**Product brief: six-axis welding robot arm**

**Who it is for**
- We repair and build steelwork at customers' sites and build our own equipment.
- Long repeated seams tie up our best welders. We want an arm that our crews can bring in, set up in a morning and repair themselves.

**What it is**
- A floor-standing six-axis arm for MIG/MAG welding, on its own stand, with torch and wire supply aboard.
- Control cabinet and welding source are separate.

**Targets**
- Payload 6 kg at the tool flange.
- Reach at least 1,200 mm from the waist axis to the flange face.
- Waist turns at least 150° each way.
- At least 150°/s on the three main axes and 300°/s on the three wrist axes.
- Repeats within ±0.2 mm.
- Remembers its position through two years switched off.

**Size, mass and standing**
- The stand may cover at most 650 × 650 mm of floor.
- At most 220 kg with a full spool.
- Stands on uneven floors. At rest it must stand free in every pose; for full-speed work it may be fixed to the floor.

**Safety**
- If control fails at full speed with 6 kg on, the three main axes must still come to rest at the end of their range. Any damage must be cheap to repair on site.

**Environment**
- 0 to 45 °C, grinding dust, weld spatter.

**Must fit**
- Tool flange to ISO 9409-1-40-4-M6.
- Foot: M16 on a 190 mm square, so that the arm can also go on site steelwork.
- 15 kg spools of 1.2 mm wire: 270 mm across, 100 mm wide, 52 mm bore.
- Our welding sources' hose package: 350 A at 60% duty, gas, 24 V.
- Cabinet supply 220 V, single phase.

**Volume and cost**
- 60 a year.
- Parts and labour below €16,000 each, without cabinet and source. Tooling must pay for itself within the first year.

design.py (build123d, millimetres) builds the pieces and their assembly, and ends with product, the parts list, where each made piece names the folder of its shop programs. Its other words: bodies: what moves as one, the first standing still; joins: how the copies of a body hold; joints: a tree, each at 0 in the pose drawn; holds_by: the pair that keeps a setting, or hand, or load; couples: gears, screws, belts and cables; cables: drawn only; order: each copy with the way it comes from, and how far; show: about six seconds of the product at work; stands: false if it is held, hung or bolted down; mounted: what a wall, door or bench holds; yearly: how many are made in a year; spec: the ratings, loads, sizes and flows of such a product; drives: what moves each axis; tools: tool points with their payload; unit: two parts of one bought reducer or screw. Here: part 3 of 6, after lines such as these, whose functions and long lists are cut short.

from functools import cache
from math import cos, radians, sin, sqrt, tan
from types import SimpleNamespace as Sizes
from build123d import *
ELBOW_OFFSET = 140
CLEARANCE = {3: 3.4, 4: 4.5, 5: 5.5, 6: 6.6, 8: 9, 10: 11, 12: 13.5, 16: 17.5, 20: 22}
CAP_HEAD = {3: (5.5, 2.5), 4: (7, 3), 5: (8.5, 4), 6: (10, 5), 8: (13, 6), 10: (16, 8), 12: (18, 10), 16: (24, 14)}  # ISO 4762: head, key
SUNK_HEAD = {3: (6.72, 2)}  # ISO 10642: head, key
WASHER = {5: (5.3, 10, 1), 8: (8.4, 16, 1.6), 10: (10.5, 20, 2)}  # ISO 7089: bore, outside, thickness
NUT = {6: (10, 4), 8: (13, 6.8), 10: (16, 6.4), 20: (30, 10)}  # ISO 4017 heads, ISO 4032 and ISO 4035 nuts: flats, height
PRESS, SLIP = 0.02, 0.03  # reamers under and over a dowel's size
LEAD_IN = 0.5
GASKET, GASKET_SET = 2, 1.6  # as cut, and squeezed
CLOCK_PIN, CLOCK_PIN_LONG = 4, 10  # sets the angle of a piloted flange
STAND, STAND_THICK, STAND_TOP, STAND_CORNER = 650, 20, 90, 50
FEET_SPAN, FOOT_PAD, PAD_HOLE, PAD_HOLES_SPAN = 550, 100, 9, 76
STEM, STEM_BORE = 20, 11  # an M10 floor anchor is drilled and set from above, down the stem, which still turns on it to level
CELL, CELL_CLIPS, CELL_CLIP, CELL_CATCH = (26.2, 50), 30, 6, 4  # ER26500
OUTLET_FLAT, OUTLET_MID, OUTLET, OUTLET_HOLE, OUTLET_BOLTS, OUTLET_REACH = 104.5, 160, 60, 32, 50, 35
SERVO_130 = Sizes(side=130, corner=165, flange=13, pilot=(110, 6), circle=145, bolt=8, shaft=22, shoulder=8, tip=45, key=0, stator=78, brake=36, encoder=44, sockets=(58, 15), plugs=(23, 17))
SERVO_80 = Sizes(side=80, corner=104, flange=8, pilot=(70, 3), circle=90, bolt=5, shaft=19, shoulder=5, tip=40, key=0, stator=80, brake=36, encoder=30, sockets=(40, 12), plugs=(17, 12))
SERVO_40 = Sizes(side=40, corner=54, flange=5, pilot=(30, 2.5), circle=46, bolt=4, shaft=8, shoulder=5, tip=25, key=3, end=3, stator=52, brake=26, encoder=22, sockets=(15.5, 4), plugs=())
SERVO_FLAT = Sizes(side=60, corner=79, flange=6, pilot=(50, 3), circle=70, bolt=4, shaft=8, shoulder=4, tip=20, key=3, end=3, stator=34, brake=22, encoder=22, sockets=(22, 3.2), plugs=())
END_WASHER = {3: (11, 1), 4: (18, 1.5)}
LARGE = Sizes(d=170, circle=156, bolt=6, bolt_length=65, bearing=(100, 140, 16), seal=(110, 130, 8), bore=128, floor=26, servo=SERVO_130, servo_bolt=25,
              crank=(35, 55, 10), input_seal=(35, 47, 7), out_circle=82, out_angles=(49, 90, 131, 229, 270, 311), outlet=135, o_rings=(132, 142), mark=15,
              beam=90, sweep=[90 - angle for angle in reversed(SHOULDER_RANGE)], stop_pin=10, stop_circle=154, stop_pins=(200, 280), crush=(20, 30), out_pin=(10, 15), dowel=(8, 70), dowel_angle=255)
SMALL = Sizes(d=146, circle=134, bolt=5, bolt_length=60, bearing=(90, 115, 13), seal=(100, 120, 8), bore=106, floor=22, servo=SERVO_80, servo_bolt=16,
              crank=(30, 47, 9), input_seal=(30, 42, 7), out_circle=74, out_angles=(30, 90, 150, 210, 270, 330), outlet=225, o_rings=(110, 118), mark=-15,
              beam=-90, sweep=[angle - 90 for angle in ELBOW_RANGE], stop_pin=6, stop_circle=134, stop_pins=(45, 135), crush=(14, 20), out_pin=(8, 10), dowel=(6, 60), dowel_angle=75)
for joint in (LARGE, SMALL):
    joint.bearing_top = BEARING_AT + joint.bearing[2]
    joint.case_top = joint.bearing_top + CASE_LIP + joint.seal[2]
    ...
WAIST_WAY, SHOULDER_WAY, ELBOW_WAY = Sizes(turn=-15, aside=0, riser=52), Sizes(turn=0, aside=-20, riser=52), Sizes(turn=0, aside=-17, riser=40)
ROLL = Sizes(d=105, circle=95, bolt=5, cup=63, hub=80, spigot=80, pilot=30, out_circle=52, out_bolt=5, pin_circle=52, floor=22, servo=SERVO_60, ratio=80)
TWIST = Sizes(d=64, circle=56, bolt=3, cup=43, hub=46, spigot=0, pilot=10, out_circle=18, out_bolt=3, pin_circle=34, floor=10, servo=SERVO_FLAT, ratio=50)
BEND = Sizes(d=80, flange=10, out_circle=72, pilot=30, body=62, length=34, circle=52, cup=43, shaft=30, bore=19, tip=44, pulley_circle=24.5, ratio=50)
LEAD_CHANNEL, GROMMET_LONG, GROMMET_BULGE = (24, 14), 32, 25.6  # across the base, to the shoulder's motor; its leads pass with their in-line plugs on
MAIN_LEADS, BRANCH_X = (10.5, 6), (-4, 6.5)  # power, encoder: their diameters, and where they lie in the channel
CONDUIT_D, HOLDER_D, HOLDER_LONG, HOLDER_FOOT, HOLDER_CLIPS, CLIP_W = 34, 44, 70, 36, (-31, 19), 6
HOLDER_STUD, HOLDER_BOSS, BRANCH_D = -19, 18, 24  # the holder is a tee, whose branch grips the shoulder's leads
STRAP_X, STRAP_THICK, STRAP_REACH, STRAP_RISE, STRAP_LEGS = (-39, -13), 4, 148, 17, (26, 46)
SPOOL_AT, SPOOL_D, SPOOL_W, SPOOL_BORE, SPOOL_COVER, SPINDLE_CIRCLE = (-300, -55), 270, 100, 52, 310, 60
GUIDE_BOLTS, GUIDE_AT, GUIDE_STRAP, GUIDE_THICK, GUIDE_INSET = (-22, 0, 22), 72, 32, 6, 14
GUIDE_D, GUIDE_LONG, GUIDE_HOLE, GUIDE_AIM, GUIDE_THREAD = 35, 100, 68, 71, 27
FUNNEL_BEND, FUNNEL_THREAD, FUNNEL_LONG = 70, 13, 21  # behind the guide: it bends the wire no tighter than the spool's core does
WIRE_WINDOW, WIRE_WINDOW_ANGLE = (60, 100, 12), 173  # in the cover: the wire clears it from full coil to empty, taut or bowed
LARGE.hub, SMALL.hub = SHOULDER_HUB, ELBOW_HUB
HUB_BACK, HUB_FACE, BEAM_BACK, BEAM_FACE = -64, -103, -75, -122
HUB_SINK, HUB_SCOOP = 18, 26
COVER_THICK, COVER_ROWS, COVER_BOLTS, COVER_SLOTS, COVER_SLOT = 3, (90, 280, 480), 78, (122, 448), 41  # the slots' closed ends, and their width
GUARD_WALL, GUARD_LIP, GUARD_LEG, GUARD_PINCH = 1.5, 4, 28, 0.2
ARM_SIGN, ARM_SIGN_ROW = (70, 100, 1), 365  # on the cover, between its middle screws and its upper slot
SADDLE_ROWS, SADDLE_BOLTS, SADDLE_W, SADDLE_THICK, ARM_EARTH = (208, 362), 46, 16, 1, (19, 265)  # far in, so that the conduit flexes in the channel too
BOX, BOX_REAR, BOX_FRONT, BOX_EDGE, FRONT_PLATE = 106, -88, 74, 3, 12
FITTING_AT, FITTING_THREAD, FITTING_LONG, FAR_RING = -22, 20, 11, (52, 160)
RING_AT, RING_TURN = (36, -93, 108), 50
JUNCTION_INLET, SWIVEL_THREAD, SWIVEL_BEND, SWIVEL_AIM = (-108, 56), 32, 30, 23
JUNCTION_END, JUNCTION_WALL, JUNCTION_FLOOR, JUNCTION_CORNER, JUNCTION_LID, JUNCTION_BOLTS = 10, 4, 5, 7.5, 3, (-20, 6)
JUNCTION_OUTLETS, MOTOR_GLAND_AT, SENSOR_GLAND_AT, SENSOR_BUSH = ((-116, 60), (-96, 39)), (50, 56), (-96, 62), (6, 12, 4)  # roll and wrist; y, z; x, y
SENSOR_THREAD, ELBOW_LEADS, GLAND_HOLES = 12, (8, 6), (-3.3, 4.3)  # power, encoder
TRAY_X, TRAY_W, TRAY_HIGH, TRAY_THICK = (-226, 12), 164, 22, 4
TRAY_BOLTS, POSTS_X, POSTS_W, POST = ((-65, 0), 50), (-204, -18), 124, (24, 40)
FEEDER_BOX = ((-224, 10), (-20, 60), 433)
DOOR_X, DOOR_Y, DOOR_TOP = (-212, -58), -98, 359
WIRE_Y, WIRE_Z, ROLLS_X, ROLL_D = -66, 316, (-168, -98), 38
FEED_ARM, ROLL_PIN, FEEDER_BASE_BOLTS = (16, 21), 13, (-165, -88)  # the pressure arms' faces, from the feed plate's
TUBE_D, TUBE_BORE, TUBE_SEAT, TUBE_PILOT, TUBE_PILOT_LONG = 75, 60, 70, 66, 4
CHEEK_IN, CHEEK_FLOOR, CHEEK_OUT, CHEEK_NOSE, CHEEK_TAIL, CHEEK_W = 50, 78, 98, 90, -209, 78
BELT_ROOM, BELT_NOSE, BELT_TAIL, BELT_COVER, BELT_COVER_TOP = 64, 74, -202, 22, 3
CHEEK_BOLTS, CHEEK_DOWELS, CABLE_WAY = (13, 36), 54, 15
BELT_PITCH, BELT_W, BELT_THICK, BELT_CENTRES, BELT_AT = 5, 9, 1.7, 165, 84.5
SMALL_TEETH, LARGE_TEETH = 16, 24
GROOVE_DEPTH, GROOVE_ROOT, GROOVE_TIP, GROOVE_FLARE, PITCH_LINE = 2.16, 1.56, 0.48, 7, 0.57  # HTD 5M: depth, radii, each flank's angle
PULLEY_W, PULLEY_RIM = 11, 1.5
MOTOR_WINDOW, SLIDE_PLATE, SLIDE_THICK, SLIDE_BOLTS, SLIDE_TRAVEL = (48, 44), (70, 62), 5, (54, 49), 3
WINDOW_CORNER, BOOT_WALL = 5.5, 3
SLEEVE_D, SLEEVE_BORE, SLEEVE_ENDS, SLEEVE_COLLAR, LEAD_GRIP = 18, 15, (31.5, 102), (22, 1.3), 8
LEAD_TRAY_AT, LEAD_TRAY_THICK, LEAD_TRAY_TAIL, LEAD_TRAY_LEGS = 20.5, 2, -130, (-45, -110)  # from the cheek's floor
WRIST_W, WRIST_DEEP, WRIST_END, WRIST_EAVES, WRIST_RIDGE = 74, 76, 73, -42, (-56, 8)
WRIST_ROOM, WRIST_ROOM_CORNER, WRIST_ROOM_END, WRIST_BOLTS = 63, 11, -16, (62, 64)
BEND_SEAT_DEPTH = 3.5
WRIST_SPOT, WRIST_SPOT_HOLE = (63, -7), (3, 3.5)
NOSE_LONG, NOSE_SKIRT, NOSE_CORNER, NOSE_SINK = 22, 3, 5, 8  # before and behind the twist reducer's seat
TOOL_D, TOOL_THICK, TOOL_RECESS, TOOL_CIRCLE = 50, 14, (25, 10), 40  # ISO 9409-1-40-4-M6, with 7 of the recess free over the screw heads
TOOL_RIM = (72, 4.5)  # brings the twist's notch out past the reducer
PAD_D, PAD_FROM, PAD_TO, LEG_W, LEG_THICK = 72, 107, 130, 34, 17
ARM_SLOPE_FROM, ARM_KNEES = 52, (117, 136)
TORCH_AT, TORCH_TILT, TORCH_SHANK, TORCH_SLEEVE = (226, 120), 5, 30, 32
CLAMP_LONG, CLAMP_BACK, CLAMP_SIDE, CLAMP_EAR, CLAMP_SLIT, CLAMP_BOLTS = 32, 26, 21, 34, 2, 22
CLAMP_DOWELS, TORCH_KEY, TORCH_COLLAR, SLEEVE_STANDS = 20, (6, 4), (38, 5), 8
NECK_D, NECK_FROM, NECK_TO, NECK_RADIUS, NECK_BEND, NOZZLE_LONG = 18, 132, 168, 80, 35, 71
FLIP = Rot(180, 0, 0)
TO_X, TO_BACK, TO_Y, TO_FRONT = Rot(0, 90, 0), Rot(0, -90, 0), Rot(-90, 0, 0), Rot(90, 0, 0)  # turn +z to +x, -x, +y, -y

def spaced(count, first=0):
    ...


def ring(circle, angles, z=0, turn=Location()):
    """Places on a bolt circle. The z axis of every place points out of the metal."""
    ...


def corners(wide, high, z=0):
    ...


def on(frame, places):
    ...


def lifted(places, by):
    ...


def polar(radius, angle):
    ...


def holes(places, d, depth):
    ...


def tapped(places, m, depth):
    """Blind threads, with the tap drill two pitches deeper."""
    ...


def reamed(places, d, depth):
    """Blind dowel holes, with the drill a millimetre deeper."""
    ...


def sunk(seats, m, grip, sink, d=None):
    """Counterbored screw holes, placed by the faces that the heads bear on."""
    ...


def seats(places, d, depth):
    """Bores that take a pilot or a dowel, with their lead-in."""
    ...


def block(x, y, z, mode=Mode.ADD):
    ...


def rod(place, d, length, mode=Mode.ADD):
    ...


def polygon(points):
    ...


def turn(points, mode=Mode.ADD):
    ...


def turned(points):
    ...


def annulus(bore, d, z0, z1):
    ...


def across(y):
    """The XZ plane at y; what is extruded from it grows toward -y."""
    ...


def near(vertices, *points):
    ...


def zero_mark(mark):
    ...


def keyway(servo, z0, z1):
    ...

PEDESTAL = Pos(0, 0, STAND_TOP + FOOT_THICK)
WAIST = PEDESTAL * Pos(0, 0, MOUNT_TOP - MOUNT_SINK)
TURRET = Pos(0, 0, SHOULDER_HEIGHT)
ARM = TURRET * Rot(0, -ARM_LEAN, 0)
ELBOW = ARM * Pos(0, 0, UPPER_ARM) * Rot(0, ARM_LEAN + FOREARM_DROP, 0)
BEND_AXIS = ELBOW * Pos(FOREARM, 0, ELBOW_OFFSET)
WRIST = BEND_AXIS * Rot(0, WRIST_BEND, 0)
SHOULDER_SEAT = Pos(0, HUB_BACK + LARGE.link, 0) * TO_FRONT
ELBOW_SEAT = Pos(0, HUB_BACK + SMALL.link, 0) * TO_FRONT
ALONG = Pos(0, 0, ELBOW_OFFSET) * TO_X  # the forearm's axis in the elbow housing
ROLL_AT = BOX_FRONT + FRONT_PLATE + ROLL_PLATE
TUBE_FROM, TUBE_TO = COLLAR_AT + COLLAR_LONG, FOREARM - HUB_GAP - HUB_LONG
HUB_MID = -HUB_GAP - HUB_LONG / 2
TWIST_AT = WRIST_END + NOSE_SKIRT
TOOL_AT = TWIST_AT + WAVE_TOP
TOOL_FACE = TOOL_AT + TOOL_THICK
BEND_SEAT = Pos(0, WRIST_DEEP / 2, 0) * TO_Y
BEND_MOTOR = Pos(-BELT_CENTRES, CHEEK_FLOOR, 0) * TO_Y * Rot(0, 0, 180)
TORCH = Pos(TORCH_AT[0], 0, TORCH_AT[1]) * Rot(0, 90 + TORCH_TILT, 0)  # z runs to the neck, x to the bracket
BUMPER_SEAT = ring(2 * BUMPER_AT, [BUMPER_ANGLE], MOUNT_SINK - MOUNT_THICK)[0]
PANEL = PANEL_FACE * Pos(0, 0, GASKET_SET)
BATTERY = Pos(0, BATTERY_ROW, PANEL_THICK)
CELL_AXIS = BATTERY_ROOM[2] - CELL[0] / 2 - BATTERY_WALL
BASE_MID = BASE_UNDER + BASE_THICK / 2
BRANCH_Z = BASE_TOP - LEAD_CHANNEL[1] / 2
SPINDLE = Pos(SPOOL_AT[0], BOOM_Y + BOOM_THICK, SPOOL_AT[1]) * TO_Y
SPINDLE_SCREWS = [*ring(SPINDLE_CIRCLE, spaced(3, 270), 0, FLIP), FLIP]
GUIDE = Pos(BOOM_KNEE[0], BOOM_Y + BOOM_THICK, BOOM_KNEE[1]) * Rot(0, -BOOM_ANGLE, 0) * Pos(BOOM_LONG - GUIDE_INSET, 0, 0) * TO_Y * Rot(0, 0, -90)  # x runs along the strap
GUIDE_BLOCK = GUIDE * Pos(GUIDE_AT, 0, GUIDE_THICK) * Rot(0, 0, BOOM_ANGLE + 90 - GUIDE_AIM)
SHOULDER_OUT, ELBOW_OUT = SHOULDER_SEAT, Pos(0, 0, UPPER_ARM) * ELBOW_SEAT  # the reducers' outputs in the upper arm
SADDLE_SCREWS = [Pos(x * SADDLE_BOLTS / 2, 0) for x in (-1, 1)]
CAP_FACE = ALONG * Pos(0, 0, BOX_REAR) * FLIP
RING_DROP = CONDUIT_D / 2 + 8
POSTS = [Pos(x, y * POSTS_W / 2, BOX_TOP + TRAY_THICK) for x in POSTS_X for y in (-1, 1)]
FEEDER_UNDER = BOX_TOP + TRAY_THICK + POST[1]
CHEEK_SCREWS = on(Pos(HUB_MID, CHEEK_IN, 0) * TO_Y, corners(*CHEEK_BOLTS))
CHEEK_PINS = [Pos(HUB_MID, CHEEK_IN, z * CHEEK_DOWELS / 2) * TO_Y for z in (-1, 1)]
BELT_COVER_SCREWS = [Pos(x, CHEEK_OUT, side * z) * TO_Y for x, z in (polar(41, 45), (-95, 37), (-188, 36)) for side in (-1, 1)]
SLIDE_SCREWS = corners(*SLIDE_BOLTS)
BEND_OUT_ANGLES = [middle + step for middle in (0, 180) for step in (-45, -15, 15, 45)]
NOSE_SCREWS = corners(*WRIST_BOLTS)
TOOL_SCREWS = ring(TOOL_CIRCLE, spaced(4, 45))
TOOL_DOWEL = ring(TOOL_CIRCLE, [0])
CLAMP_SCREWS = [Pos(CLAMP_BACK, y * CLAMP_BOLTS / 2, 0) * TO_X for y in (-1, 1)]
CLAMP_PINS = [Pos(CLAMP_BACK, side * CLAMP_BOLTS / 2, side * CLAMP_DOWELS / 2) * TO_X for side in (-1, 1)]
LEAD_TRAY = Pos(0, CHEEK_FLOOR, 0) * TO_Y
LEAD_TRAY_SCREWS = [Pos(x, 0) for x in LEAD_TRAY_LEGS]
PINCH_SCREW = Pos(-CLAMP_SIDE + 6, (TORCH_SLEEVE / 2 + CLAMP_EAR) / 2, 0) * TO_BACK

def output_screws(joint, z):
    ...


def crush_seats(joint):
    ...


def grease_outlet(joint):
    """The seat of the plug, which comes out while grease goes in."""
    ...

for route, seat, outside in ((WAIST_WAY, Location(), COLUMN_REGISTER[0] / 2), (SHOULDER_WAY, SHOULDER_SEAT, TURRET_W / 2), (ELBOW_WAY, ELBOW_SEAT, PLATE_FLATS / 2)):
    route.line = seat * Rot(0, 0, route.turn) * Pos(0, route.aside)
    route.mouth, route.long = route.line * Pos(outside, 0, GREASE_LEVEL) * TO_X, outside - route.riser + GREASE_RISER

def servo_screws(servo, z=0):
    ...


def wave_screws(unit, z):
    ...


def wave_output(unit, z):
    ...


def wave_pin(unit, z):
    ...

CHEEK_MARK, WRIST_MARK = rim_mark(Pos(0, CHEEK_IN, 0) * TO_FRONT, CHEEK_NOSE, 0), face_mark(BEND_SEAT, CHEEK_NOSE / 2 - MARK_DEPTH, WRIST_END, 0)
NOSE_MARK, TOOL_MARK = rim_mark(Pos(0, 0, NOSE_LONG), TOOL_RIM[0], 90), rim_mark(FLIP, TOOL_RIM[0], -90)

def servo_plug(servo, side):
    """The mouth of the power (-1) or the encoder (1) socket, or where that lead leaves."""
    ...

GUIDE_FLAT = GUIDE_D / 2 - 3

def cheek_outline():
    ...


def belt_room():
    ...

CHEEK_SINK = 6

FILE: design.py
def make_wrist_cheek():
    floor = Pos(0, CHEEK_FLOOR, 0) * TO_Y
    with BuildPart() as cheek:
        extrude(across(CHEEK_OUT) * cheek_outline(), amount=CHEEK_OUT - CHEEK_IN, dir=(0, -1, 0))
        extrude(across(CHEEK_OUT) * belt_room(), amount=CHEEK_OUT - CHEEK_FLOOR, dir=(0, -1, 0), mode=Mode.SUBTRACT)
        seats([Pos(0, CHEEK_IN, 0) * TO_FRONT], BEND.body, WRIST_DEEP / 2 + BEND.length - CHEEK_IN)
        holes([floor], BEND.shaft + 6, CHEEK_FLOOR)
        holes(on(floor, ring(BEND.circle, spaced(8, 22.5))), CLEARANCE[4], CHEEK_FLOOR)
        with BuildSketch(Plane(BEND_MOTOR)):
            RectangleRounded(*MOTOR_WINDOW, WINDOW_CORNER)
        extrude(amount=CHEEK_IN - CHEEK_FLOOR, mode=Mode.SUBTRACT)
        tapped(on(BEND_MOTOR, SLIDE_SCREWS), 4, 9.5)
        sunk(lifted(CHEEK_SCREWS, CHEEK_FLOOR - CHEEK_IN - CHEEK_SINK), 5, CHEEK_FLOOR, CHEEK_SINK)
        reamed([pin * FLIP for pin in CHEEK_PINS], 5 + SLIP, 8)
        holes([floor * Pos(HUB_MID, 0, 0)], CABLE_WAY, CHEEK_FLOOR)
        tapped(BELT_COVER_SCREWS, 3, 8)
        tapped(on(LEAD_TRAY, LEAD_TRAY_SCREWS), 3, 8.5)
        zero_mark(CHEEK_MARK)
    return cheek.part


def make_lead_tray():  # the twist motor's leads lie on it in a loose coil that takes up the bend, clear of belt and pulley
    top = LEAD_TRAY_AT + LEAD_TRAY_THICK
    with BuildPart() as tray:
        with BuildSketch(Plane.XY.offset(LEAD_TRAY_AT)):
            Circle(BELT_NOSE / 2 - 0.5)
            RectangleRounded(-LEAD_TRAY_TAIL, BELT_ROOM - 1, 5, align=(Align.MAX, Align.CENTER))
        extrude(amount=LEAD_TRAY_THICK)
        for leg in LEAD_TRAY_SCREWS:
            rod(leg, 9, top)
        rod(Pos(HUB_MID, 0), CABLE_WAY + 4, top)
        holes([Pos(0, 0, top)], SLEEVE_D + 1, top)
        seats([Pos(HUB_MID, 0, top)], CABLE_WAY, top)
        holes(lifted(LEAD_TRAY_SCREWS, top), CLEARANCE[3], top)
        holes([Pos(LEAD_TRAY_LEGS[0] + 6, y, top) for y in (-28, -18)], 3.5, top)  # for the tie on the coil's outer end
    return tray.part


def make_belt_cover():
    with BuildPart() as cover:
        extrude(cheek_outline(), amount=BELT_COVER, dir=(0, 0, 1))
        extrude(belt_room(), amount=BELT_COVER - BELT_COVER_TOP, mode=Mode.SUBTRACT)
        holes([Pos(p.position.X, p.position.Z, BELT_COVER) for p in BELT_COVER_SCREWS], CLEARANCE[3], BELT_COVER)
    return cover.part


def make_belt_gasket():
    with BuildPart() as gasket:
        extrude(cheek_outline(), amount=GASKET, dir=(0, 0, 1))
        extrude(belt_room(), amount=GASKET, mode=Mode.SUBTRACT)
        holes([Pos(p.position.X, p.position.Z, GASKET) for p in BELT_COVER_SCREWS], CLEARANCE[3], GASKET)
    return gasket.part


def make_motor_boot():  # closes the gap between tube and cheek round the bend motor
    wide, high = MOTOR_WINDOW
    with BuildPart() as boot:
        with BuildSketch(Plane.XY.offset(CHEEK_IN - 0.2)):
            RectangleRounded(wide + 2 * BOOT_WALL, high + 2 * BOOT_WALL, WINDOW_CORNER + BOOT_WALL)
            RectangleRounded(wide, high, WINDOW_CORNER, mode=Mode.SUBTRACT)
        extrude(amount=-CHEEK_IN / 2)
        Cylinder(TUBE_D / 2 + 0.2, 2 * wide, rotation=(0, 90, 0), mode=Mode.SUBTRACT)
    return boot.part


def make_bend_motor_plate():
    with BuildPart() as plate:
        with BuildSketch():
            RectangleRounded(*SLIDE_PLATE, 5.5)
            Circle(SERVO_40.pilot[0] / 2, mode=Mode.SUBTRACT)
            with Locations(*SLIDE_SCREWS):
                SlotOverall(CLEARANCE[4] + SLIDE_TRAVEL, CLEARANCE[4], mode=Mode.SUBTRACT)
        extrude(amount=SLIDE_THICK)
        holes(servo_screws(SERVO_40), 4, SLIDE_THICK)
    return plate.part


def pulley_d(teeth):
    return round(teeth * BELT_PITCH / 3.14159 - 2 * PITCH_LINE, 2)


def pulley_teeth(teeth):
    """The toothed section: each groove has a round root, flanks that open outward, and rounded tips."""
    radius = pulley_d(teeth) / 2
    root = Vector(*polar(GROOVE_ROOT, 90 + GROOVE_FLARE))
    mouth = root + Vector(*polar(GROOVE_DEPTH, GROOVE_FLARE))
    with BuildSketch() as groove:
        with BuildLine():
            Polyline(root, mouth, (mouth.X, -mouth.Y), (root.X, -root.Y))
            ThreePointArc(root, (-GROOVE_ROOT, 0), (root.X, -root.Y))
        make_face()
    with BuildSketch() as section:
        Circle(radius)
        with PolarLocations(radius - GROOVE_DEPTH + GROOVE_ROOT, teeth):
            add(groove.sketch, mode=Mode.SUBTRACT)
        fillet([v for v in section.vertices() if abs(Vector(v).length - radius) < 0.01], GROOVE_TIP)
    return section.sketch


def pulley_grooves(teeth, z):
    with BuildSketch(Plane.XY.offset(z)) as waste:
        Circle(pulley_d(teeth))
        add(pulley_teeth(teeth), mode=Mode.SUBTRACT)
    extrude(waste.sketch, amount=-PULLEY_W, mode=Mode.SUBTRACT)


PULLEY_LONG, MOTOR_PULLEY_LONG = PULLEY_W + PULLEY_RIM, SERVO_40.tip - SERVO_40.shoulder + 0.5
MOTOR_PULLEY = [(SERVO_40.shaft, 0, LEAD_IN), (pulley_d(SMALL_TEETH), 0), (pulley_d(SMALL_TEETH), PULLEY_W), (pulley_d(SMALL_TEETH) + 5, PULLEY_W), (pulley_d(SMALL_TEETH) + 5, MOTOR_PULLEY_LONG),
                (SERVO_40.shaft, MOTOR_PULLEY_LONG)]
REDUCER_PULLEY = [(BEND.bore, 0), (BEND.shaft, 0), (BEND.shaft, -2, LEAD_IN), (pulley_d(LARGE_TEETH) + 5, -2), (pulley_d(LARGE_TEETH) + 5, PULLEY_RIM), (pulley_d(LARGE_TEETH), PULLEY_RIM),
                  (pulley_d(LARGE_TEETH), PULLEY_LONG), (BEND.bore, PULLEY_LONG)]


def make_motor_pulley():
    with BuildPart() as pulley:
        turn(MOTOR_PULLEY)
        pulley_grooves(SMALL_TEETH, PULLEY_W)
        keyway(SERVO_40, 0, MOTOR_PULLEY_LONG)
    return pulley.part


def make_reducer_pulley():
    with BuildPart() as pulley:
        turn(REDUCER_PULLEY)
        pulley_grooves(LARGE_TEETH, PULLEY_LONG)
        holes(ring(BEND.pulley_circle, spaced(4, 45), PULLEY_LONG), CLEARANCE[3], PULLEY_LONG)
    return pulley.part


def make_belt():
    def loop(grow):
        large, small = pulley_d(LARGE_TEETH) / 2 + grow, pulley_d(SMALL_TEETH) / 2 + grow
        lean = (large - small) / BELT_CENTRES
        a, b = (-large * lean, large * sqrt(1 - lean * lean)), (-BELT_CENTRES - small * lean, small * sqrt(1 - lean * lean))
        with BuildSketch() as sketch:
            with BuildLine():
                Line(a, b)
                Line((a[0], -a[1]), (b[0], -b[1]))
                ThreePointArc(a, (large, 0), (a[0], -a[1]))
                ThreePointArc(b, (-BELT_CENTRES - small, 0), (b[0], -b[1]))
            make_face()
        return sketch.sketch

    with BuildPart() as belt:
        extrude(loop(BELT_THICK), amount=BELT_W, dir=(0, 0, 1))
        extrude(loop(0), amount=BELT_W, dir=(0, 0, 1), mode=Mode.SUBTRACT)
    return belt.part


SLEEVE_LONG = SLEEVE_ENDS[1] - SLEEVE_ENDS[0]
SLEEVE_GRIP = WRIST_DEEP / 2 - BEND_SEAT_DEPTH - SLEEVE_ENDS[0]
CABLE_SLEEVE = [(SLEEVE_BORE, 0, LEAD_IN), (SLEEVE_D + 0.08, 0, LEAD_IN), (SLEEVE_D + 0.08, SLEEVE_GRIP), (SLEEVE_COLLAR[0], SLEEVE_GRIP), (SLEEVE_COLLAR[0], SLEEVE_GRIP + SLEEVE_COLLAR[1]),
                (SLEEVE_D, SLEEVE_GRIP + SLEEVE_COLLAR[1]), (SLEEVE_D, SLEEVE_LONG), (SLEEVE_BORE, SLEEVE_LONG, LEAD_IN)]


def make_cable_sleeve():  # keeps the twist motor's leads off the fast shaft; the reducer shuts its collar in
    return turned(CABLE_SLEEVE)


# ================================================================ wrist and torch holder
def make_wrist_body():
    half, mouth = WRIST_W / 2, Pos(WRIST_END, 0, 0) * TO_X
    ridge, crest = WRIST_RIDGE
    with BuildPart() as body:
        side = polygon([(WRIST_END, -half), (WRIST_END, half), (WRIST_EAVES, half), (ridge, crest / 2), (ridge, -crest / 2), (WRIST_EAVES, -half)])
        extrude(Plane.XZ * side, amount=WRIST_DEEP / 2, both=True)
        with BuildSketch(Plane(mouth)):
            RectangleRounded(WRIST_ROOM, WRIST_ROOM, WRIST_ROOM_CORNER)
        extrude(amount=WRIST_ROOM_END - WRIST_END, mode=Mode.SUBTRACT)
        tapped(on(mouth, NOSE_SCREWS), 4, 9.5)
        seats([BEND_SEAT], BEND.pilot, BEND_SEAT_DEPTH)
        holes([BEND_SEAT], SLEEVE_D, 10)
        tapped(on(BEND_SEAT, ring(BEND.out_circle, BEND_OUT_ANGLES)), 3, 7)
        holes([Pos(WRIST_SPOT[0], -WRIST_DEEP / 2, WRIST_SPOT[1]) * TO_FRONT], *WRIST_SPOT_HOLE)
        zero_mark(WRIST_MARK)
    return body.part


def make_flange_housing():
    with BuildPart() as housing:
        with BuildSketch(Plane.XY.offset(-NOSE_SKIRT)):
            RectangleRounded(WRIST_W, WRIST_DEEP, NOSE_CORNER)
        extrude(amount=NOSE_SKIRT + NOSE_LONG)
        with BuildSketch():
            RectangleRounded(WRIST_ROOM - 0.08, WRIST_ROOM - 0.08, WRIST_ROOM_CORNER)
        extrude(amount=-TWIST.floor)
        seats([Pos(0, 0, NOSE_LONG)], TWIST.d, NOSE_LONG)
        holes([Location()], TWIST.cup - 8, TWIST.floor)
        seats([Pos(0, 0, -TWIST.floor) * FLIP], SERVO_FLAT.pilot[0], SERVO_FLAT.pilot[1] + 0.5)
        tapped(wave_screws(TWIST, 0), 3, 6.5)
        tapped(servo_screws(SERVO_FLAT, -TWIST.floor), 4, 7.2)
        sunk(lifted(NOSE_SCREWS, NOSE_LONG - NOSE_SINK), 4, NOSE_SKIRT + NOSE_LONG - NOSE_SINK, NOSE_SINK)
        zero_mark(NOSE_MARK)
    return housing.part


TOOL_FLANGE = [(0, -3), (TWIST.pilot - 0.02, -3, LEAD_IN), (TWIST.pilot - 0.02, 0), (TOOL_RIM[0], 0, LEAD_IN), (*TOOL_RIM, LEAD_IN), (TOOL_D - 0.02, TOOL_RIM[1]), (TOOL_D - 0.02, TOOL_THICK, LEAD_IN),
               (TOOL_RECESS[0], TOOL_THICK, LEAD_IN), (TOOL_RECESS[0], TOOL_THICK - TOOL_RECESS[1]), (0, TOOL_THICK - TOOL_RECESS[1])]


def make_tool_flange():
    with BuildPart() as flange:
        turn(TOOL_FLANGE)
        holes(wave_output(TWIST, TOOL_THICK - TOOL_RECESS[1]), CLEARANCE[3], TOOL_THICK)
        holes(lifted(TOOL_SCREWS, TOOL_THICK), 6, TOOL_THICK)
        reamed(lifted(TOOL_DOWEL, TOOL_THICK), 6, 6)
        reamed([wave_pin(TWIST, 0) * FLIP], CLOCK_PIN - PRESS, CLOCK_PIN_LONG / 2)
        zero_mark(TOOL_MARK)
    return flange.part


PAD_SINK = 6


def make_torch_bracket():
    def leg(back, along):
        p = (TORCH * Pos(back, 0, along)).position
        return p.X, p.Z

    def meets(back, x):
        (x0, z0), (x1, z1) = leg(back, 0), leg(back, 1)
        return x, z0 + (z1 - z0) * (x - x0) / (x1 - x0)

    inner = CLAMP_BACK + LEG_THICK
    knees = meets(CLAMP_BACK, ARM_KNEES[0]), meets(inner, ARM_KNEES[1])
    with BuildPart() as bracket:
        with BuildSketch(Plane.XZ) as side:
            add(polygon([(PAD_FROM, 0), (PAD_FROM, ARM_SLOPE_FROM), knees[0], leg(CLAMP_BACK, CLAMP_LONG / 2), leg(inner, CLAMP_LONG / 2), knees[1], (PAD_TO, ARM_SLOPE_FROM), (PAD_TO, 0)]))
            fillet(near(side.vertices(), *knees, (PAD_TO, ARM_SLOPE_FROM)), 11)
        extrude(amount=LEG_W / 2, both=True)
        with BuildSketch(Plane.YZ.offset(PAD_FROM)) as pad:
            Circle(PAD_D / 2)
            Rectangle(LEG_W, PAD_D / 2 + 12, align=(Align.CENTER, Align.MIN))
            fillet([v for v in pad.vertices() if 1 < v.Y < PAD_D / 2], 15)
        extrude(amount=PAD_TO - PAD_FROM)
        seats([Pos(PAD_FROM, 0, 0) * TO_BACK], TOOL_D, TOOL_FACE - PAD_FROM)
        sunk(on(Pos(PAD_TO - PAD_SINK, 0, 0) * TO_X, TOOL_SCREWS), 6, PAD_TO - PAD_FROM, PAD_SINK)
        reamed([Pos(TOOL_FACE, 0, 0) * TO_X * TOOL_DOWEL[0] * FLIP], 6 + SLIP, 7)
        holes(lifted(on(TORCH, CLAMP_SCREWS), LEG_THICK), CLEARANCE[6], LEG_THICK)
        holes(lifted(on(TORCH, CLAMP_PINS), LEG_THICK), 5 + SLIP, LEG_THICK)
    return bracket.part


def make_torch_clamp():
    with BuildPart() as clamp:
        with BuildSketch(Plane.XY.offset(-CLAMP_LONG / 2)) as section:
            add(polygon([(CLAMP_BACK, -CLAMP_SIDE), (CLAMP_BACK, CLAMP_EAR), (-CLAMP_SIDE, CLAMP_EAR), (-CLAMP_SIDE, -CLAMP_SIDE)]))
            fillet(near(section.vertices(), (-CLAMP_SIDE, -CLAMP_SIDE)), 12)
        extrude(amount=CLAMP_LONG)
        seats([Pos(0, 0, CLAMP_LONG / 2)], TORCH_SLEEVE, CLAMP_LONG)
        block((-CLAMP_SLIT / 2, CLAMP_SLIT / 2), (0, CLAMP_EAR), (-CLAMP_LONG / 2, CLAMP_LONG / 2), Mode.SUBTRACT)
        tapped(CLAMP_SCREWS, 6, 9.5)
        reamed(CLAMP_PINS, 5 - PRESS, 7)
        block((0, CLAMP_BACK), (-TORCH_KEY[0] / 2, TORCH_KEY[0] / 2), (CLAMP_LONG / 2 - TORCH_KEY[1], CLAMP_LONG / 2), Mode.SUBTRACT)
        sunk([PINCH_SCREW], 5, CLAMP_SIDE - 6, 6)
        tapped([Pos(CLAMP_SLIT / 2, PINCH_SCREW.position.Y, 0) * TO_BACK], 5, 12)
    return clamp.part


# ================================================================ bought parts
@cache
def cap_screw(m, length):
    head, key = CAP_HEAD[m]
    with BuildPart() as screw:
        turn([(0, -length), (m, -length, 0.4), (m, 0), (head, 0), (head, m, m / 10), (0, m)])
        with BuildSketch(Plane.XY.offset(m)):
            RegularPolygon(key / 2, 6, major_radius=False)
        extrude(amount=-0.55 * m, mode=Mode.SUBTRACT)
    return screw.part


def sunk_screw(m, length):
    head, key = SUNK_HEAD[m]
    with BuildPart() as screw:
        turn([(0, -length), (m, -length, 0.4), (m, (m - head) / 2), (head, 0), (0, 0)])
        with BuildSketch():
            RegularPolygon(key / 2, 6, major_radius=False)
        extrude(amount=-0.4 * m, mode=Mode.SUBTRACT)
    return screw.part


def hexagon(place, flats, high):
    with BuildSketch(Plane(place)) as sketch:
        RegularPolygon(flats / 2, 6, major_radius=False)
    extrude(sketch.sketch, amount=high)


@cache
def hex_bolt(m, length):
    with BuildPart() as bolt:
        turn([(0, -length), (m, -length, 0.6), (m, 0), (0, 0)])
        hexagon(Location(), *NUT[m])
    return bolt.part


@cache
def washer(m):
    bore, d, thick = WASHER[m]
    return turned(annulus(bore, d, 0, thick))


@cache
def nut(m):
    with BuildPart() as part:
        hexagon(Location(), *NUT[m])
        rod(Location(), m, NUT[m][1], Mode.SUBTRACT)
    return part.part


@cache
def dowel(d, length):
    return turned([(0, 0), (d, 0, d / 10), (d, length, d / 10), (0, length)])


@cache
def diamond_pin(d, length, shank):
    """Above its shank it bears along y only, so it sets the angle and leaves the centring to the spigot."""
    with BuildPart() as pin:
        add(dowel(d, length))
        with BuildSketch(Plane.XY.offset(shank)):
            Circle(d)
            Polygon((3 * d / 8, 0), (d / 8, d / 2), (-d / 8, d / 2), (-3 * d / 8, 0), (-d / 8, -d / 2), (d / 8, -d / 2), mode=Mode.SUBTRACT)
            Rectangle(d / 4, 2 * d, mode=Mode.SUBTRACT)
        extrude(amount=length - shank, mode=Mode.SUBTRACT)
    return pin.part


@cache
def end_washer(m):
    d, thick = END_WASHER[m]
    return turned(annulus(CLEARANCE[m], d, 0, thick))


def o_ring(bore):
    with BuildPart() as part:
        Torus(bore / 2 + 0.75, 0.75)
    return part.part


def make_arm_sign():
    wide, high, thick = ARM_SIGN
    with BuildPart() as sign:
        with BuildSketch():
            RectangleRounded(wide, high, 5)
        extrude(amount=thick)
    return sign.part


def make_edge_guard():
    with BuildPart() as guard:
        for d, z, thick, mode in ((COVER_SLOT + 2 * GUARD_LIP, -GUARD_WALL, COVER_THICK + 2 * GUARD_WALL, Mode.ADD), (COVER_SLOT + 4 * GUARD_LIP, GUARD_PINCH, COVER_THICK - 2 * GUARD_PINCH, Mode.SUBTRACT),
                                  (COVER_SLOT, 0, COVER_THICK, Mode.ADD), (COVER_SLOT - 2 * GUARD_WALL, -GUARD_WALL, COVER_THICK + 2 * GUARD_WALL, Mode.SUBTRACT)):
            with BuildSketch(Plane.XY.offset(z)):
                SlotCenterPoint((0, GUARD_LEG), (0, 0), d)
            extrude(amount=thick, mode=mode)
        split(bisect_by=across(GUARD_LEG))
    return guard.part


def make_conduit_saddle():
    radius = CONDUIT_D / 2
    with BuildPart() as saddle:
        block((-SADDLE_BOLTS / 2 - 4, SADDLE_BOLTS / 2 + 4), (-SADDLE_W / 2, SADDLE_W / 2), (0, SADDLE_THICK))
        for reach, mode in ((radius + SADDLE_THICK, Mode.ADD), (radius, Mode.SUBTRACT)):
            block((-reach, reach), (-SADDLE_W / 2, SADDLE_W / 2), (0, radius), mode)
            with BuildSketch(across(SADDLE_W / 2)):
                with Locations((0, radius)):
                    Circle(reach)
                Rectangle(2 * reach, 2 * radius, mode=Mode.SUBTRACT)
            extrude(amount=SADDLE_W, mode=mode)
        holes(lifted(SADDLE_SCREWS, SADDLE_THICK), CLEARANCE[4], SADDLE_THICK)
    return saddle.part


def inline_plug(long, wide, high=None):
    """A mated pair, along x; round if it has no height."""
    with BuildPart() as plug:
        if high:
            Box(long, high, wide)
            chamfer(plug.edges().filter_by(Axis.X), 1)
        else:
            Cylinder(wide / 2, long, rotation=(0, 90, 0))
    return plug.part


def make_lead_grip():
    with BuildPart() as grip:
        turn([(0, -LEAD_GRIP), (SLEEVE_BORE + 0.4, -LEAD_GRIP, 1), (SLEEVE_BORE + 0.4, 0), (0, 0)])
        holes([Pos(0, side * SERVO_FLAT.sockets[1]) for side in (-1, 1)], 4.5, LEAD_GRIP)
    return grip.part


def make_grease_nipple():
    with BuildPart() as nipple:
        hexagon(Location(), 7, 3)
        turn([(0, -6), (6, -6), (6, 0), (0, 0)])
        turn([(0, 1.5), (5, 3), (0, 3)], Mode.SUBTRACT)
    return nipple.part


def make_grease_plug():
    with BuildPart() as plug:
        turn([(0, -6), (6, -6, 0.6), (6, 0), (0, 0)])
        with BuildSketch():
            RegularPolygon(1.5, 6, major_radius=False)
        extrude(amount=-2.3, mode=Mode.SUBTRACT)
    return plug.part


def make_levelling_foot():
    with BuildPart() as foot:
        turn([(0, 0), (FOOT_PAD, 0), (FOOT_PAD, 5), (36, 17), (26, 19), (STEM, 22), (STEM, STAND_TOP - 1, 1), (0, STAND_TOP - 1)])
        hexagon(Pos(0, 0, 21), 24, 9)
        holes([Pos(0, 0, STAND_TOP)], STEM_BORE, STAND_TOP)
        holes(ring(PAD_HOLES_SPAN, spaced(2), 17), PAD_HOLE, 17)
    return foot.part


def flange_socket(socket):
    shell, bore = socket.shell, socket.shell - 5
    with BuildPart() as part:
        with BuildSketch():
            RectangleRounded(socket.flange, socket.flange, 4)
        extrude(amount=3)
        turn([(0, -16), (socket.hole - 1, -16), (socket.hole - 1, 0), (shell, 0), (shell, 22, 1), (bore, 22), (bore, 10), (0, 10)])
        block((-1.5, 1.5), (bore / 2 - 2, bore / 2 + 0.5), (10, 22))
        holes(corners(socket.bolts, socket.bolts, 3), CLEARANCE[socket.bolt], 3)
    return part.part


def make_cell():
    d, long = CELL
    return turned([(0, 0), (d, 0, LEAD_IN), (d, long, LEAD_IN), (0, long)])


def inlet(thread, d, bore):
    with BuildPart() as part:
        turn([(0, -17), (thread, -17, 1), (thread, 0), (d - 4, 0), (d - 4, 14, 1), (bore, 14), (bore, 3), (0, 3)])
        hexagon(Location(), d, 3)
    return part.part


def elbow_mouth(bend):
    return Pos(0, -bend, 5 + bend) * TO_FRONT


def elbow_bend(bend, bore):
    """A quarter bend on a foot 5 thick, and the socket that grips the conduit."""
    with BuildSketch(Plane.XY.offset(5)) as section:
        Circle(CONDUIT_D / 2 + 3)
        Circle(bore / 2, mode=Mode.SUBTRACT)
    revolve(section.sketch, Axis((0, -bend, 5), (1, 0, 0)), 90)
    add(elbow_mouth(bend) * turned(annulus(CONDUIT_D + 0.5, CONDUIT_D + 7, 0, 22)))


def make_conduit_elbow():
    with BuildPart() as elbow:
        with BuildSketch():
            RectangleRounded(OUTLET, OUTLET, 5)
        extrude(amount=5)
        holes([Pos(0, 0, 5)], OUTLET_HOLE, 5)
        holes(corners(OUTLET_BOLTS, OUTLET_BOLTS, 5), CLEARANCE[5], 5)
        elbow_bend(OUTLET_REACH - 5, OUTLET_HOLE)
    return elbow.part


def make_swivel_elbow():  # its threaded nipple turns in it, and is drawn as one with it
    bore = SWIVEL_THREAD - 4
    with BuildPart() as elbow:
        turn([(bore, -JUNCTION_END), (SWIVEL_THREAD, -JUNCTION_END, LEAD_IN), (SWIVEL_THREAD, 0), (HOLDER_D, 0), (HOLDER_D, 5), (bore, 5)])
        elbow_bend(SWIVEL_BEND, bore)
    return elbow.part


def branch_holes(face, depth):
    for x, d in zip(BRANCH_X, MAIN_LEADS):
        holes([face * Pos(x, 0)], d, depth)


def make_conduit_holder():
    """Its stud and its branch point to -z, and the conduit runs along y. Its two shells close over the laid harness, and are drawn as one"""
    axis, stud, branch = Pos(0, -HOLDER_LONG / 2, HOLDER_FOOT) * TO_Y, Pos(0, HOLDER_STUD), Pos(0, BRANCH_Z - BASE_MID, -STRAP_THICK)
    with BuildPart() as holder:
        rod(axis, HOLDER_D, HOLDER_LONG)
        rod(stud, HOLDER_BOSS, HOLDER_FOOT)
        rod(stud * FLIP, 8, 11)
        rod(branch, BRANCH_D, HOLDER_FOOT)
        branch_holes(branch * FLIP, HOLDER_FOOT)
        rod(axis, CONDUIT_D + 1, HOLDER_LONG, Mode.SUBTRACT)
    return holder.part


def make_hose_clip():
    worm = Pos(HOLDER_D / 2 + 4, -8, 0) * TO_Y
    with BuildPart() as clip:
        turn(annulus(HOLDER_D, HOLDER_D + 1.4, -CLIP_W / 2, CLIP_W / 2))
        rod(worm, 7.5, 16)
        hexagon(worm * FLIP, 6, 5)
    return clip.part


def make_lead_grommet():
    wide, high = LEAD_CHANNEL
    with BuildPart() as grommet:
        with BuildSketch():
            Rectangle(wide, GROMMET_LONG)
            Circle(GROMMET_BULGE / 2)
        extrude(amount=-high)
        branch_holes(Pos(0, GROMMET_LONG / 2, -high / 2) * TO_Y, GROMMET_LONG)
    return grommet.part


RING_STALK = -RING_AT[1] - BOX / 2


def make_conduit_ring():
    axis = Pos(0, -RING_DROP, RING_STALK) * Rot(0, 90 - RING_TURN, 0) * Pos(0, 0, -6)
    with BuildPart() as part:
        turn([(0, -9), (6, -9), (6, 0), (10, 0), (10, RING_STALK + 5, 1), (0, RING_STALK + 5)])
        rod(axis, CONDUIT_D + 10, 12)
        rod(axis * Pos(0, 0, -10), CONDUIT_D + 5, 32, Mode.SUBTRACT)
    return part.part


def make_conduit_fitting():
    with BuildPart() as fitting:
        turn([(15, -FITTING_LONG, 1), (FITTING_THREAD, -FITTING_LONG), (FITTING_THREAD, 0), (26, 0), (26, 22, 1), (20.5, 22), (20.5, 8), (15, 8)])
    return fitting.part


def make_cable_gland():
    with BuildPart() as gland:
        hexagon(Location(), 24, 5)
        turn([(0, -8), (FITTING_THREAD, -8), (FITTING_THREAD, 5), (24, 5), (24, 23, 4), (0, 23)])
        for x, d in zip(GLAND_HOLES, ELBOW_LEADS):
            holes([Pos(x, 0, 23)], d, 31)
    return gland.part


def make_sensor_gland():
    with BuildPart() as gland:
        hexagon(Location(), 15, 4)
        turn([(0, -6), (SENSOR_THREAD, -6), (SENSOR_THREAD, 4), (14.5, 4), (14.5, 18, 3), (0, 18)])
        holes([Pos(0, 0, 18)], SENSOR_BUSH[0], 24)
    return gland.part


def cable_bush(bore, d, long):
    return turned([(bore, -long), (d + 0.4, -long), (d + 0.4, 0), (d + 3, 0), (d + 3, 2), (bore, 2, 0.8)])


def conduit_coupling(thread):
    return turned([(4, -thread, 1.5), (12, -thread), (12, 0), (20, 0), (20, 6), (28, 10), (27, 26), (25, 30), (25, 50), (14.5, 50), (14.5, 20), (4, 20)])


def make_wire_funnel():
    long = FUNNEL_THREAD + FUNNEL_LONG
    throat, lip = (2, -FUNNEL_THREAD), (2 + FUNNEL_BEND - sqrt(FUNNEL_BEND ** 2 - long ** 2), FUNNEL_LONG)
    with BuildPart() as funnel:
        with BuildSketch(Plane.XZ) as wall:
            with BuildLine():
                Polyline(throat, (6, -FUNNEL_THREAD), (6, 0), (9, 0), (9, 12), (lip[0] + 2, FUNNEL_LONG - 2), (lip[0] + 2, FUNNEL_LONG), lip)
                TangentArc(throat, lip, tangent=(0, 1))
            make_face()
            fillet(near(wall.vertices(), lip), 3)
        revolve(axis=Axis.Z)
    return funnel.part


COVER_AT, COVER_RIM, SPOOL_FROM = 14, 120, 24
COIL_MID = SPOOL_FROM + SPOOL_W / 2


def make_spindle():
    with BuildPart() as spindle:
        turn([(0, 0), (95, 0), (95, COVER_AT), (60, COVER_AT), (60, SPOOL_FROM - 5), (25, SPOOL_FROM - 5), (25, SPOOL_FROM + 90), (36, SPOOL_FROM + 90), (36, SPOOL_FROM + 100), (0, SPOOL_FROM + 100)])
        holes(SPINDLE_SCREWS, 8, 12.5)
    return spindle.part


def make_spindle_hub():
    end = SPOOL_FROM + SPOOL_W
    with BuildPart() as hub:
        turn([(25.1, SPOOL_FROM - 5), (104, SPOOL_FROM - 5), (104, SPOOL_FROM), (SPOOL_BORE - 1, SPOOL_FROM), (SPOOL_BORE - 1, end - 2), (48, end - 2), (48, end + 12), (38, end + 12), (38, SPOOL_FROM + 90), (25.1, SPOOL_FROM + 90)])
        rod(Pos(44.5, 0, SPOOL_FROM), 9.5, 12)
    return hub.part


def make_spool_nut():
    return turned([(48, 0), (76, 0), (76, 12, 2), (48, 12)])


def make_spool():
    with BuildPart() as spool:
        turn([(SPOOL_BORE, 0), (SPOOL_D, 0), (SPOOL_D, 5), (140, 5), (140, SPOOL_W - 5), (SPOOL_D, SPOOL_W - 5), (SPOOL_D, SPOOL_W), (SPOOL_BORE, SPOOL_W)])
        holes([Pos(44.5, 0, 0) * FLIP], 10, 15)
    return spool.part


def make_wire_coil():
    return turned(annulus(140, SPOOL_D - 10, 5, SPOOL_W - 5))


def make_spool_cover():
    d, rim = SPOOL_COVER, COVER_RIM
    with BuildPart() as cover:
        turn([(60, COVER_AT), (d, COVER_AT, 8), (d, rim - 13), (d - 1.6, rim - 12), (d - 1.6, rim - 7.8), (d, rim - 7.8), (d, rim), (d - 5, rim), (d - 5, COVER_AT + 2.5, 6.5), (60, COVER_AT + 2.5)])
        with BuildSketch(Plane(ring(d, [WIRE_WINDOW_ANGLE], COIL_MID, TO_X)[0])):
            RectangleRounded(*WIRE_WINDOW)
        extrude(amount=-20, mode=Mode.SUBTRACT)
    return cover.part


def make_spool_lid():
    d, rim = SPOOL_COVER, COVER_RIM
    return turned([(0, 142), (d - 5, 142, 6.5), (d - 5, rim), (d + 0.2, rim), (d + 0.2, rim - 8), (d - 1, rim - 8.1), (d + 0.2, rim - 12), (d + 4, rim - 12), (d + 4, rim + 3), (d, rim + 5), (d, 144.5, 8), (0, 144.5)])


def make_insulator():
    d, high = POST
    with BuildPart() as post:
        turn([(0, 0), (d, 0, 1), (d, high, 1), (6, high), (6, high + 6), (0, high + 6)])
        holes([FLIP], 6, 12)
    return post.part


PLATE_DEEP = FEEDER_BOX[1][0] - WIRE_Y - 8
GEAR_SCREWS = [Pos(x, WIRE_Y + 8, FEEDER_UNDER + 22) * TO_FRONT for x in (-160, -106)]
GAS_SOCKET = Pos(FEEDER_BOX[0][0], 20, WIRE_Z + 36) * TO_BACK
CURRENT_SOCKET = Pos(FEEDER_BOX[0][0] + 25, FEEDER_BOX[1][1], FEEDER_UNDER + 40) * TO_Y


def make_feeder_case():
    x, y, top = FEEDER_BOX
    with BuildPart() as case:
        block(x, y, (FEEDER_UNDER + 8, top))
        fillet(case.edges().filter_by(Axis.X).group_by(Axis.Z)[-1], 4)
        block(TRAY_X, (-POSTS_W / 2 - 12, POSTS_W / 2 + 12), (FEEDER_UNDER, FEEDER_UNDER + 8))
        block((DOOR_X[1] + 1, DOOR_X[1] + 22), (WIRE_Y - 16, y[0]), (FEEDER_UNDER + 8, WIRE_Z - 20))  # foot of the torch socket
        rod(Pos(x[0], 5, FEEDER_UNDER + 38) * TO_BACK, 40, 30)  # control socket
        rod(Pos(x[0] - 30, 5, FEEDER_UNDER + 38) * TO_BACK, 30, 22)
        rod(CURRENT_SOCKET, 30, 12)  # for the welding current, 50-70
        holes(lifted([CURRENT_SOCKET], 12), 13, 10)
        block((x[0] + 2, x[1] - 2), (y[0] + 2, y[1] - 2), (FEEDER_UNDER + 8, top - 3), Mode.SUBTRACT)
        for k in range(6):  # cooling slots
            block((-190 + 14 * k, -184 + 14 * k), (y[1] - 2, y[1]), (top - 80, top - 30), Mode.SUBTRACT)
        holes([post * Pos(0, 0, POST[1]) * FLIP for post in POSTS], 6, 8)
        holes(FEEDER_BASE_SCREWS, 3, 8)
        holes(lifted(GEAR_SCREWS, -PLATE_DEEP), CLEARANCE[5], 2)
        rod(GAS_SOCKET * FLIP, 18, 10)
        holes([GAS_SOCKET], 10, 10)
    return case.part

def make_feeder_motor():
    x, y, _ = FEEDER_BOX
    with BuildPart() as motor:
        block((-175, -95), (y[0] + 2, y[1] - 8), (FEEDER_UNDER + 10, FEEDER_UNDER + 85))
        rod(Pos(-95, 18, FEEDER_UNDER + 60) * TO_X, 66, 98)
        holes(lifted(GEAR_SCREWS, -PLATE_DEEP - 2), 5, 13)
    return motor.part


def make_feed_plate():
    back, face = FEEDER_BOX[1][0], WIRE_Y + 8
    with BuildPart() as plate:
        block((DOOR_X[0] + 3, DOOR_X[1] - 3), (face, back), (FEEDER_UNDER + 12, DOOR_TOP - 3))
        for x in (DOOR_X[0] + 3, sum(ROLLS_X) / 2 - 6, DOOR_X[1] - 15):  # wire guides
            block((x, x + 12), (WIRE_Y - 12, face), (WIRE_Z - 12, WIRE_Z + 12))
        rod(GEAR_STUD * Pos(0, 0, -FEED_ARM[1]), 30, FEED_ARM[1])  # drive gear
        for pivot, roll, adjuster in zip(ARM_PIVOTS, PRESSURE_ROLLS, ADJUSTERS):  # each pressure arm reaches from its pivot, across its roll, to its adjuster
            rod(pivot * FLIP, 16, FEED_ARM[1])
            (near_x, _, top), (x, _, z), far_x = pivot.position, roll.position, adjuster.position.X
            with BuildSketch(across(face - FEED_ARM[0])) as arm:
                add(polygon([(near_x, top + 7), (near_x, top - 7), ((near_x + x) / 2, z - 18), ((far_x + x) / 2, z - 18), (far_x, z - 4), (far_x, top + 7)]))
                fillet(arm.vertices(), 3)
            extrude(amount=FEED_ARM[1] - FEED_ARM[0])
        holes(lifted(PRESSURE_ROLLS, FEED_ARM[1]), ROLL_PIN, FEED_ARM[1])
        holes([GEAR_STUD, *ARM_PIVOTS], 6, 10)
        for post in DOOR_SCREWS:
            rod(post * Pos(0, 0, -4) * FLIP, 10, face - DOOR_Y - 4)
        holes(lifted(DOOR_SCREWS, -4), 4, 10)
        holes(GEAR_SCREWS, CLEARANCE[5], PLATE_DEEP)
        holes([FEEDER_INLET], 12, 15)
        holes(FEED_ROLLS + PRESSURE_ROLLS + ADJUSTERS, 8, 12)
    return plate.part


FEEDER_INLET = Pos(DOOR_X[0] + 3, WIRE_Y, WIRE_Z) * TO_BACK
FEED_ROLLS, PRESSURE_ROLLS = ([Pos(x, WIRE_Y + 8, WIRE_Z + side * (ROLL_D / 2 + 0.5)) * TO_FRONT for x in ROLLS_X] for side in (-1, 1))
GEAR_STUD, *ARM_PIVOTS = (Pos(sum(ROLLS_X) / 2 + x, WIRE_Y + 8 - FEED_ARM[1], z) * TO_FRONT for x, z in ((0, WIRE_Z - 36), (-9, DOOR_TOP - 13), (9, DOOR_TOP - 13)))
FEEDER_BASE_SCREWS = [Pos(x, -POSTS_W / 2 - 12, FEEDER_UNDER + 4) * TO_FRONT for x in FEEDER_BASE_BOLTS]
DOOR_SCREWS = [Pos(x, DOOR_Y, FEEDER_UNDER + 20) * TO_FRONT for x in (DOOR_X[0] + 14, DOOR_X[1] - 14)]
ADJUSTERS = [Pos(x, -45, DOOR_TOP - 3) for x in (DOOR_X[0] + 14, DOOR_X[1] - 12)]


def make_feed_roll():
    return turned([(0, -10), (8, -10), (8, 0), (ROLL_D, 0), (ROLL_D, 7), (ROLL_D - 2, 8), (ROLL_D, 9), (ROLL_D, 15, 1), (18, 15), (18, 24, 1), (0, 24)])


def make_pressure_roll():
    return turned([(0, -10), (8, -10), (8, 0), (ROLL_D, 0), (ROLL_D, 15, 1), (ROLL_PIN, 15), (ROLL_PIN, 24, 1), (0, 24)])


def make_feeder_stud():
    return turned([(0, -8), (6, -8), (6, 0), (ROLL_PIN, 0), (ROLL_PIN, 3, 1), (0, 3)])


def make_adjuster():
    return turned([(0, -10), (8, -10), (8, 0), (9, 0), (9, 10), (18, 10), (18, 28), (22, 30), (22, 50, 2), (0, 50)])


def make_feeder_door():
    back = FEEDER_BOX[1][0]
    with BuildPart() as door:
        block(DOOR_X, (DOOR_Y, back), (FEEDER_UNDER + 9, DOOR_TOP))
        chamfer(door.faces().sort_by(Axis.Y)[0].edges(), 6)
        for x in (DOOR_X[0] + 9, DOOR_X[1] - 19):  # ribbed grips
            for z in range(WIRE_Z - 40, DOOR_TOP - 10, 16):
                block((x, x + 10), (DOOR_Y - 2, DOOR_Y), (z, z + 4))
        block((sum(ROLLS_X) / 2 - 12, sum(ROLLS_X) / 2 + 12), (DOOR_Y + 8, DOOR_Y + 18), (DOOR_TOP, DOOR_TOP + 5))  # finger tab
        block((DOOR_X[0] + 3, DOOR_X[1] - 3), (DOOR_Y + 4, back), (FEEDER_UNDER + 12, DOOR_TOP - 3), Mode.SUBTRACT)
        rod(Pos(DOOR_X[0], WIRE_Y, WIRE_Z) * TO_X, 42, DOOR_X[1] - DOOR_X[0], Mode.SUBTRACT)
        block(DOOR_X, (WIRE_Y, back), (WIRE_Z - 21, WIRE_Z + 21), Mode.SUBTRACT)
        holes(DOOR_SCREWS, CLEARANCE[4], 4)
        holes(lifted(ADJUSTERS, 3), 10, 3)
    return door.part


def make_torch_socket():
    with BuildPart() as socket:
        turn([(0, 0), (20, 0), (20, 4), (40, 4), (40, 14), (32, 14), (32, 42, 2), (0, 42)])
    return socket.part


def make_gas_inlet():
    return turned([(4, -8), (10, -8), (10, 0), (16, 0), (16, 10), (10, 10), (10, 24, 1), (4, 24)])


def make_torch_shank():
    return turned([(6, -42), (TORCH_SHANK - 0.04, -42, 2), (TORCH_SHANK - 0.04, 33), (6, 33)])


def make_shank_sleeve():  # bonded on the shank and closed all round, it keeps the welding current out of the wrist; its collar and key set the torch's depth and turn
    face, (d, thick), (wide, high) = CLAMP_LONG / 2, TORCH_COLLAR, TORCH_KEY
    with BuildPart() as sleeve:
        turn([(TORCH_SHANK - 0.04, -face - SLEEVE_STANDS), (TORCH_SLEEVE - 0.04, -face - SLEEVE_STANDS, LEAD_IN), (TORCH_SLEEVE - 0.04, face), (d, face), (d, face + thick), (TORCH_SHANK - 0.04, face + thick)])
        block((TORCH_SHANK / 2, d / 2 - 0.3), (0.015 - wide / 2, wide / 2 - 0.015), (face - high + 0.5, face))
    return sleeve.part


def make_crash_sensor():
    with BuildPart() as sensor:
        turn([(6, 33), (38, 33, 1), (38, 73, 2), (6, 73)])
        block((-26, -16), (-7, 7), (38, 62))
    return sensor.part


def make_sensor_boot():
    return turned([(6, 73), *((30 + 3 * (k % 2), 73 + 4.5 * k) for k in range(7)), (6, 100)])


def make_neck_nut():
    with BuildPart() as part:
        turn([(0, 100), (30, 100), (34, 104), (34, 122), (22, NECK_FROM), (0, NECK_FROM)])
        hexagon(Pos(0, 0, 104), 34, 17)
        holes([Pos(0, 0, NECK_FROM)], 6, NECK_FROM)
    return part.part


NECK_END = Pos(NECK_RADIUS, 0, NECK_TO) * Rot(0, NECK_BEND, 0) * Pos(-NECK_RADIUS, 0, 22)


def make_swan_neck():
    with BuildPart() as neck:
        with BuildSketch(Plane.XY.offset(NECK_TO)) as section:
            Circle(NECK_D / 2)
            Circle(3, mode=Mode.SUBTRACT)
        revolve(axis=Axis((NECK_RADIUS, 0, NECK_TO), (0, 1, 0)), revolution_arc=NECK_BEND)
        turn(annulus(6, NECK_D, NECK_FROM, NECK_TO))
        extrude(NECK_END * section.sketch_local, amount=-22)
    return neck.part


def make_diffuser():
    with BuildPart() as diffuser:
        turn([(6, 0), (NECK_D + 1, 0), (NECK_D + 1, 22), (14, 22), (14, 45), (7, 50), (7, 20 + NOZZLE_LONG, 1), (1.3, 20 + NOZZLE_LONG), (1.3, 45), (6, 45)])
        holes(ring(14, spaced(4), 41, TO_X), 3, 6)  # gas ports
    return diffuser.part


def make_nozzle():
    return turned([(14, 22), (20, 22), (20, NOZZLE_LONG), (16, 22 + NOZZLE_LONG), (13, 22 + NOZZLE_LONG), (17, NOZZLE_LONG), (17, 36), (14, 36)])


# ================================================================ where everything sits
SHOULDER, SHOULDER_LINK = TURRET * SHOULDER_SEAT, ARM * SHOULDER_OUT
ELBOW_CASE, ELBOW_LINK = ELBOW * ELBOW_SEAT, ARM * ELBOW_OUT
LARGE_CASES, LARGE_LINKS = [WAIST, SHOULDER], [WAIST, SHOULDER_LINK]
LARGE_INPUTS, SMALL_INPUT = [WAIST * Rot(0, 0, 90), SHOULDER * Rot(0, 0, -90)], ELBOW_CASE * Rot(0, 0, 90)
LARGE_MOTORS, SMALL_MOTOR = lifted(LARGE_INPUTS, -LARGE.floor), SMALL_INPUT * Pos(0, 0, -SMALL.floor)
FORE = ELBOW * ALONG
ROLL_UNIT = FORE * Pos(0, 0, ROLL_AT)
ROLL_INPUT = ROLL_UNIT * Rot(0, 0, -90)
ROLL_MOTOR = ROLL_INPUT * Pos(0, 0, -ROLL.floor)
TUBE_AT, FRONT_AT = FORE * Pos(0, 0, TUBE_FROM), FORE * Pos(0, 0, TUBE_TO) * Rot(0, 180, 0)
BEND_UNIT, BEND_OUT, BEND_SERVO = BEND_AXIS * BEND_SEAT, WRIST * BEND_SEAT, BEND_AXIS * BEND_MOTOR
CHEEK_RIM = BEND_AXIS * Pos(0, CHEEK_OUT, 0) * TO_Y
TWIST_UNIT = WRIST * Pos(TWIST_AT, 0, 0) * TO_X
TWIST_INPUT = TWIST_UNIT * Rot(0, 0, 90)
TWIST_MOTOR = TWIST_INPUT * Pos(0, 0, -TWIST.floor)
TOOL = WRIST * Pos(TOOL_AT, 0, 0) * TO_X
GUN = WRIST * TORCH
PLUGS = PEDESTAL * PANEL
CELL_SEAT = PLUGS * BATTERY * Pos(-CELL[1] / 2, 0, CELL_AXIS) * TO_X
CAP = ELBOW * CAP_FACE
REEL = TURRET * SPINDLE
GUIDE_MOUTH = TURRET * GUIDE_BLOCK * Pos(GUIDE_FLAT, 0, GUIDE_HOLE) * TO_X
FUNNEL_SEAT = GUIDE_MOUTH * Pos(0, 0, -2 * GUIDE_FLAT) * FLIP
GUIDE_BOLT = TURRET * GUIDE * Pos(GUIDE_AT, 0) * FLIP
TORCH_SOCKET = Pos(DOOR_X[1] - 3, WIRE_Y, WIRE_Z) * TO_X
GREASE_INLETS = [WAIST * WAIST_WAY.mouth, TURRET * SHOULDER_WAY.mouth, ELBOW * ELBOW_WAY.mouth]
GREASE_OUTLETS = [case * grease_outlet(joint) for case, joint in ((WAIST, LARGE), (SHOULDER, LARGE), (ELBOW_CASE, SMALL))]
SHOULDER_CRUSH, ELBOW_CRUSH = on(SHOULDER_LINK, crush_seats(LARGE)), on(ELBOW_LINK, crush_seats(SMALL))
ARM_WASHERS = [frame * place for frame, joint in ((SHOULDER_LINK, LARGE), (ELBOW_LINK, SMALL)) for place in output_screws(joint, joint.link + HUB_BACK - HUB_FACE - HUB_SINK)]
WAIST_STOP = WAIST * BUMPER_SEAT
MAIN_PLUGS = [[place * servo_plug(SERVO_130, side) * Rot(0, 0, turned_by) for side in (-1, 1)] for place, turned_by in zip(LARGE_MOTORS, (0, 180))]  # power, encoder
ELBOW_PLUGS = [SMALL_MOTOR * servo_plug(SERVO_80, side) * Rot(0, 0, 180) for side in (-1, 1)]
ROLL_PLUGS = [ELBOW * Pos(BOX_REAR - 14, 0, ELBOW_OFFSET + 7 * side) * Rot(0, 0, 90) for side in (-1, 1)]  # under the elbow's cover
BEND_PLUGS = [BEND_AXIS * Pos(-BELT_CENTRES - 70, -8, 7 * side) for side in (-1, 1)]  # joined outside, and stowed in the tube behind the motor
TWIST_PLUGS = [BEND_AXIS * Pos(-65, CHEEK_FLOOR + LEAD_TRAY_AT + LEAD_TRAY_THICK + 8.5 + 4.3 * side, 23) for side in (-1, 1)]  # under the belt's cover
TO_OUTLET, TO_MOTOR = Rot(0, 0, -90), Rot(0, 0, 90)  # turn a plug's x to -y, +y
BASE_TRUNK_PLUGS, BASE_BRANCH_PLUGS = ([Pos(-79 * side, 0, z) * TO_OUTLET for side in (-1, 1)] for z in (245, 218))  # beside the waist's motor
